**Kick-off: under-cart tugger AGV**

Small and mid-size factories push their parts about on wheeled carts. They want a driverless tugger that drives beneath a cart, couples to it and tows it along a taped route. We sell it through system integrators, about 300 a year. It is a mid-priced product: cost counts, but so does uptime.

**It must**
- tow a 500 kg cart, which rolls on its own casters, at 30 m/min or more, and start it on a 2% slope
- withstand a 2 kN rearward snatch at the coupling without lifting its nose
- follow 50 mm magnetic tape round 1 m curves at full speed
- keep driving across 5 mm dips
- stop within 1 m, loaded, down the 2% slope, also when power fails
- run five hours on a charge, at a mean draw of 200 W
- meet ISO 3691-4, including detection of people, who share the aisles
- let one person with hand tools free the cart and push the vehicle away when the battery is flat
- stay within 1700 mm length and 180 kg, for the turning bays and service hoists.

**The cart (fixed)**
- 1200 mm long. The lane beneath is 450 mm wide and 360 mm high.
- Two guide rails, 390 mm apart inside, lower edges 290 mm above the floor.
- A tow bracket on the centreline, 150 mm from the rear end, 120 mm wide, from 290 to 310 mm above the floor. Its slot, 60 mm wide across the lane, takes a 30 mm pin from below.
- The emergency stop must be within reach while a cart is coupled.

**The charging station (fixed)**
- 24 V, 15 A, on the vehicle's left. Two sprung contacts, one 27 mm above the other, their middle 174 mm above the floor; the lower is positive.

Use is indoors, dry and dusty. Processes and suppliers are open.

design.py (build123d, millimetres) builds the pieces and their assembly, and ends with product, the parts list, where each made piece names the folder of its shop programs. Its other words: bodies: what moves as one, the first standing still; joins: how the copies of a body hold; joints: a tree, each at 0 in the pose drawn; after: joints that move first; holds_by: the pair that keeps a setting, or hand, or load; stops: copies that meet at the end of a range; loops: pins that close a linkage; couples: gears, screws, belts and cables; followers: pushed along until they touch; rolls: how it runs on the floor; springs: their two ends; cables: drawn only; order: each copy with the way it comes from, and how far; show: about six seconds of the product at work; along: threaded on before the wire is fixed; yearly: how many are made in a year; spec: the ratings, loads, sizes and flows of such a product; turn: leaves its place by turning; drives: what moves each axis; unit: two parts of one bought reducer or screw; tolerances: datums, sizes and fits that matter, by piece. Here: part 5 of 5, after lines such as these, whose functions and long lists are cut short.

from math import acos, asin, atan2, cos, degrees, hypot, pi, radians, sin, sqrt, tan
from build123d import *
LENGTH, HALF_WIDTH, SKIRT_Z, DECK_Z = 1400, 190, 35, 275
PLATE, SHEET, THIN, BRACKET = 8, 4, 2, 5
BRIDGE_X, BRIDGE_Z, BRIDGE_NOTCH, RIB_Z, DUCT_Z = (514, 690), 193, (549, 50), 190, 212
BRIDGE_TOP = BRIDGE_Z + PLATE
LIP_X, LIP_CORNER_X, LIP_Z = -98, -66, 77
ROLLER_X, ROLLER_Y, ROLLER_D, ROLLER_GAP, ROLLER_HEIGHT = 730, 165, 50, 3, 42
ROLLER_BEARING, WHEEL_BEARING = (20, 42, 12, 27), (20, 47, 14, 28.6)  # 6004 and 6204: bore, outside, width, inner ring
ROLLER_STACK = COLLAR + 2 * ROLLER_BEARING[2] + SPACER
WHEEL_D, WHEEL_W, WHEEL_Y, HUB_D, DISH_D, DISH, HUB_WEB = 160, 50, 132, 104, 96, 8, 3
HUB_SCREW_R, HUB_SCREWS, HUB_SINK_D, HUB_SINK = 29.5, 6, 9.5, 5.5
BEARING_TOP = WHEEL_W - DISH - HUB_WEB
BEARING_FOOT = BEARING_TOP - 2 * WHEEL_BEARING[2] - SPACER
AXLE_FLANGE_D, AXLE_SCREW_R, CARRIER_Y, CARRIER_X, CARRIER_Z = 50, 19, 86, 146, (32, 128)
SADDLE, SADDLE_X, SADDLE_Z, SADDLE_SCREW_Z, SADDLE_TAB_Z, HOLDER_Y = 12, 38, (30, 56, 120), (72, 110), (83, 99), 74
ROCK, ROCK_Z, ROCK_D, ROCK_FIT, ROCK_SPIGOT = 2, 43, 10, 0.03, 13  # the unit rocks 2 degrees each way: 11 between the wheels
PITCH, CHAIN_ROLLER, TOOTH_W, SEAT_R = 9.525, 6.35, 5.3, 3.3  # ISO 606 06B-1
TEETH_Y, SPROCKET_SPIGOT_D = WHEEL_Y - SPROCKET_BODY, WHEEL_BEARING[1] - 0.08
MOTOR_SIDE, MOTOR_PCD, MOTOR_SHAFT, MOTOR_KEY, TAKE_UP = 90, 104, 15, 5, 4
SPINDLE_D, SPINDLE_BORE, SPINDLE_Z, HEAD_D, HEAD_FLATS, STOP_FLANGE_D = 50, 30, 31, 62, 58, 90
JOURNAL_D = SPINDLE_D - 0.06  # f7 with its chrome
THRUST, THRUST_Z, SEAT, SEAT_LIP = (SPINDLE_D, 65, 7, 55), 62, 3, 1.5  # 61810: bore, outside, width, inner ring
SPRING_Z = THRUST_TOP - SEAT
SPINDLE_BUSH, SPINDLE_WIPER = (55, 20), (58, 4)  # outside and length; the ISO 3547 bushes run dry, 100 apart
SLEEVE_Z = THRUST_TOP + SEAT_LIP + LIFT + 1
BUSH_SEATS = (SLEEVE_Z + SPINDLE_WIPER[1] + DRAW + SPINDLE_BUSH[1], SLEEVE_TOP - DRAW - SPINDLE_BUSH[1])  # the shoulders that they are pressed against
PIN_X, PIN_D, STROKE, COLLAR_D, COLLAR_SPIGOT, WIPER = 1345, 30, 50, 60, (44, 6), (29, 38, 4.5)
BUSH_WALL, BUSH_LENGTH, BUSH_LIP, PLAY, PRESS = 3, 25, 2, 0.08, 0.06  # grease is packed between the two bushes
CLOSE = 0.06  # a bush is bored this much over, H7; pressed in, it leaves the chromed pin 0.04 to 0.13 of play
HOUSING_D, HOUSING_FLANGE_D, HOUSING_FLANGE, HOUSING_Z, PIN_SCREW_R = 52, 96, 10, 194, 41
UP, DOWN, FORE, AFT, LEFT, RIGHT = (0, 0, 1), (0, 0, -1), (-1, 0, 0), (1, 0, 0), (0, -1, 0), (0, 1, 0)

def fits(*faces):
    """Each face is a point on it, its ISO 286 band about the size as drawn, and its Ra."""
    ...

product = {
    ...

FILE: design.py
    "tolerances": {
        "Sleeve": fits(*[((0, 0, z - BRIDGE_TOP + s * SPINDLE_BUSH[1] / 2), "H7", 1.6) for z, s in zip(BUSH_SEATS, (-1, 1))], ((0, 0, SLEEVE_Z - BRIDGE_TOP + SPINDLE_WIPER[1] / 2), "H8", 1.6)),
        "Spindle": fits(((JOURNAL_D / 2, 0, BRIDGE_Z), "js6", 0.4), ((SPINDLE_D / 2, 0, SPRING_Z), "js5", 0.8), *[((s * (HEAD_FLATS - ROCK_SPIGOT) / 2, 0, ROCK_Z), "H7", 1.6) for s in (-1, 1)]),
        "Spring seat": fits(((THRUST[1] / 2, 0, -SEAT), "H7", 1.6)),
        "Saddle": fits(((0, 0, ROCK_Z), "H7", 1.6)),
        "Rock pin": fits(*[(((ROCK_D - s * ROCK_FIT) / 2, 0, s * SADDLE / 2), "js7", 0.8) for s in (-1, 1)]),
        "Tow pin": fits((((PIN_D - PLAY) / 2, 0, STROKE), "h6", 0.4)),
        "Post": fits(((ROLLER_BEARING[0] / 2, 0, ROLLER_STACK / 2), "h7", 0.8)),
        "Motor sprocket": fits(((-MOTOR_SHAFT / 2, 0, -TOOTH_W), "H7", 1.6)),
        "Wheel sprocket": fits(((SPROCKET_SPIGOT_D / 2, 0, BEARING_FOOT / 2), "h7", 1.6)),
        "Pin housing": {"general": "ISO 2768-mK", "features": [{"at": [0, 0, z], "size": "JS7", "ra": 1.6} for z in (-HOUSING_FLANGE, PLATE / 2)]},
        "Pin collar": {"general": "ISO 2768-mK", "features": [{"at": [(COLLAR_SPIGOT[0] + PRESS) / 2, 0, -2], "size": "js7", "ra": 1.6}]},
        "Pin bush": fits((((PIN_D + PRESS) / 2 + BUSH_WALL, 0, -BUSH_LENGTH / 2), "js7", 1.6), (((PIN_D + CLOSE) / 2, 0, -BUSH_LENGTH / 2), "H7", 0.8)),
        "Wheel hub": {"general": "ISO 2768-mK", "datums": [[HUB_SCREW_R + 10, 0, 0], [WHEEL_BEARING[1] / 2, 0, BEARING_TOP / 2]], "features": [{"at": [0, 0, BEARING_TOP / 2], "size": "JS7", "ra": 0.8}]},
        "Guide roller": {"general": "ISO 2768-mK", "features": [{"at": [0, 0, ROLLER_HEIGHT / 2], "size": "JS7", "ra": 0.8}]},
        "Axle": fits(((WHEEL_BEARING[0] / 2, 0, WHEEL_Y - CARRIER_Y), "h7", 0.8)),
    },
    "spec": {
        "grams": 159000,
        "size": [LENGTH - LIP_X, None, None], "volts": 24, "watts": 200, "run_hours": 5,  # watts: the mean draw over a shift
        "loads": [{"on": "Tow pin-1", "newtons": 2000, "way": list(AFT)}],  # the snatch of a 500 kg cart, which it tows on the cart's own casters: it carries no payload
        "work": [{"drive": "pin crank", "by": "motor", "out": "tow pin", "travel": STROKE, "rated": 6000}],
    },
}
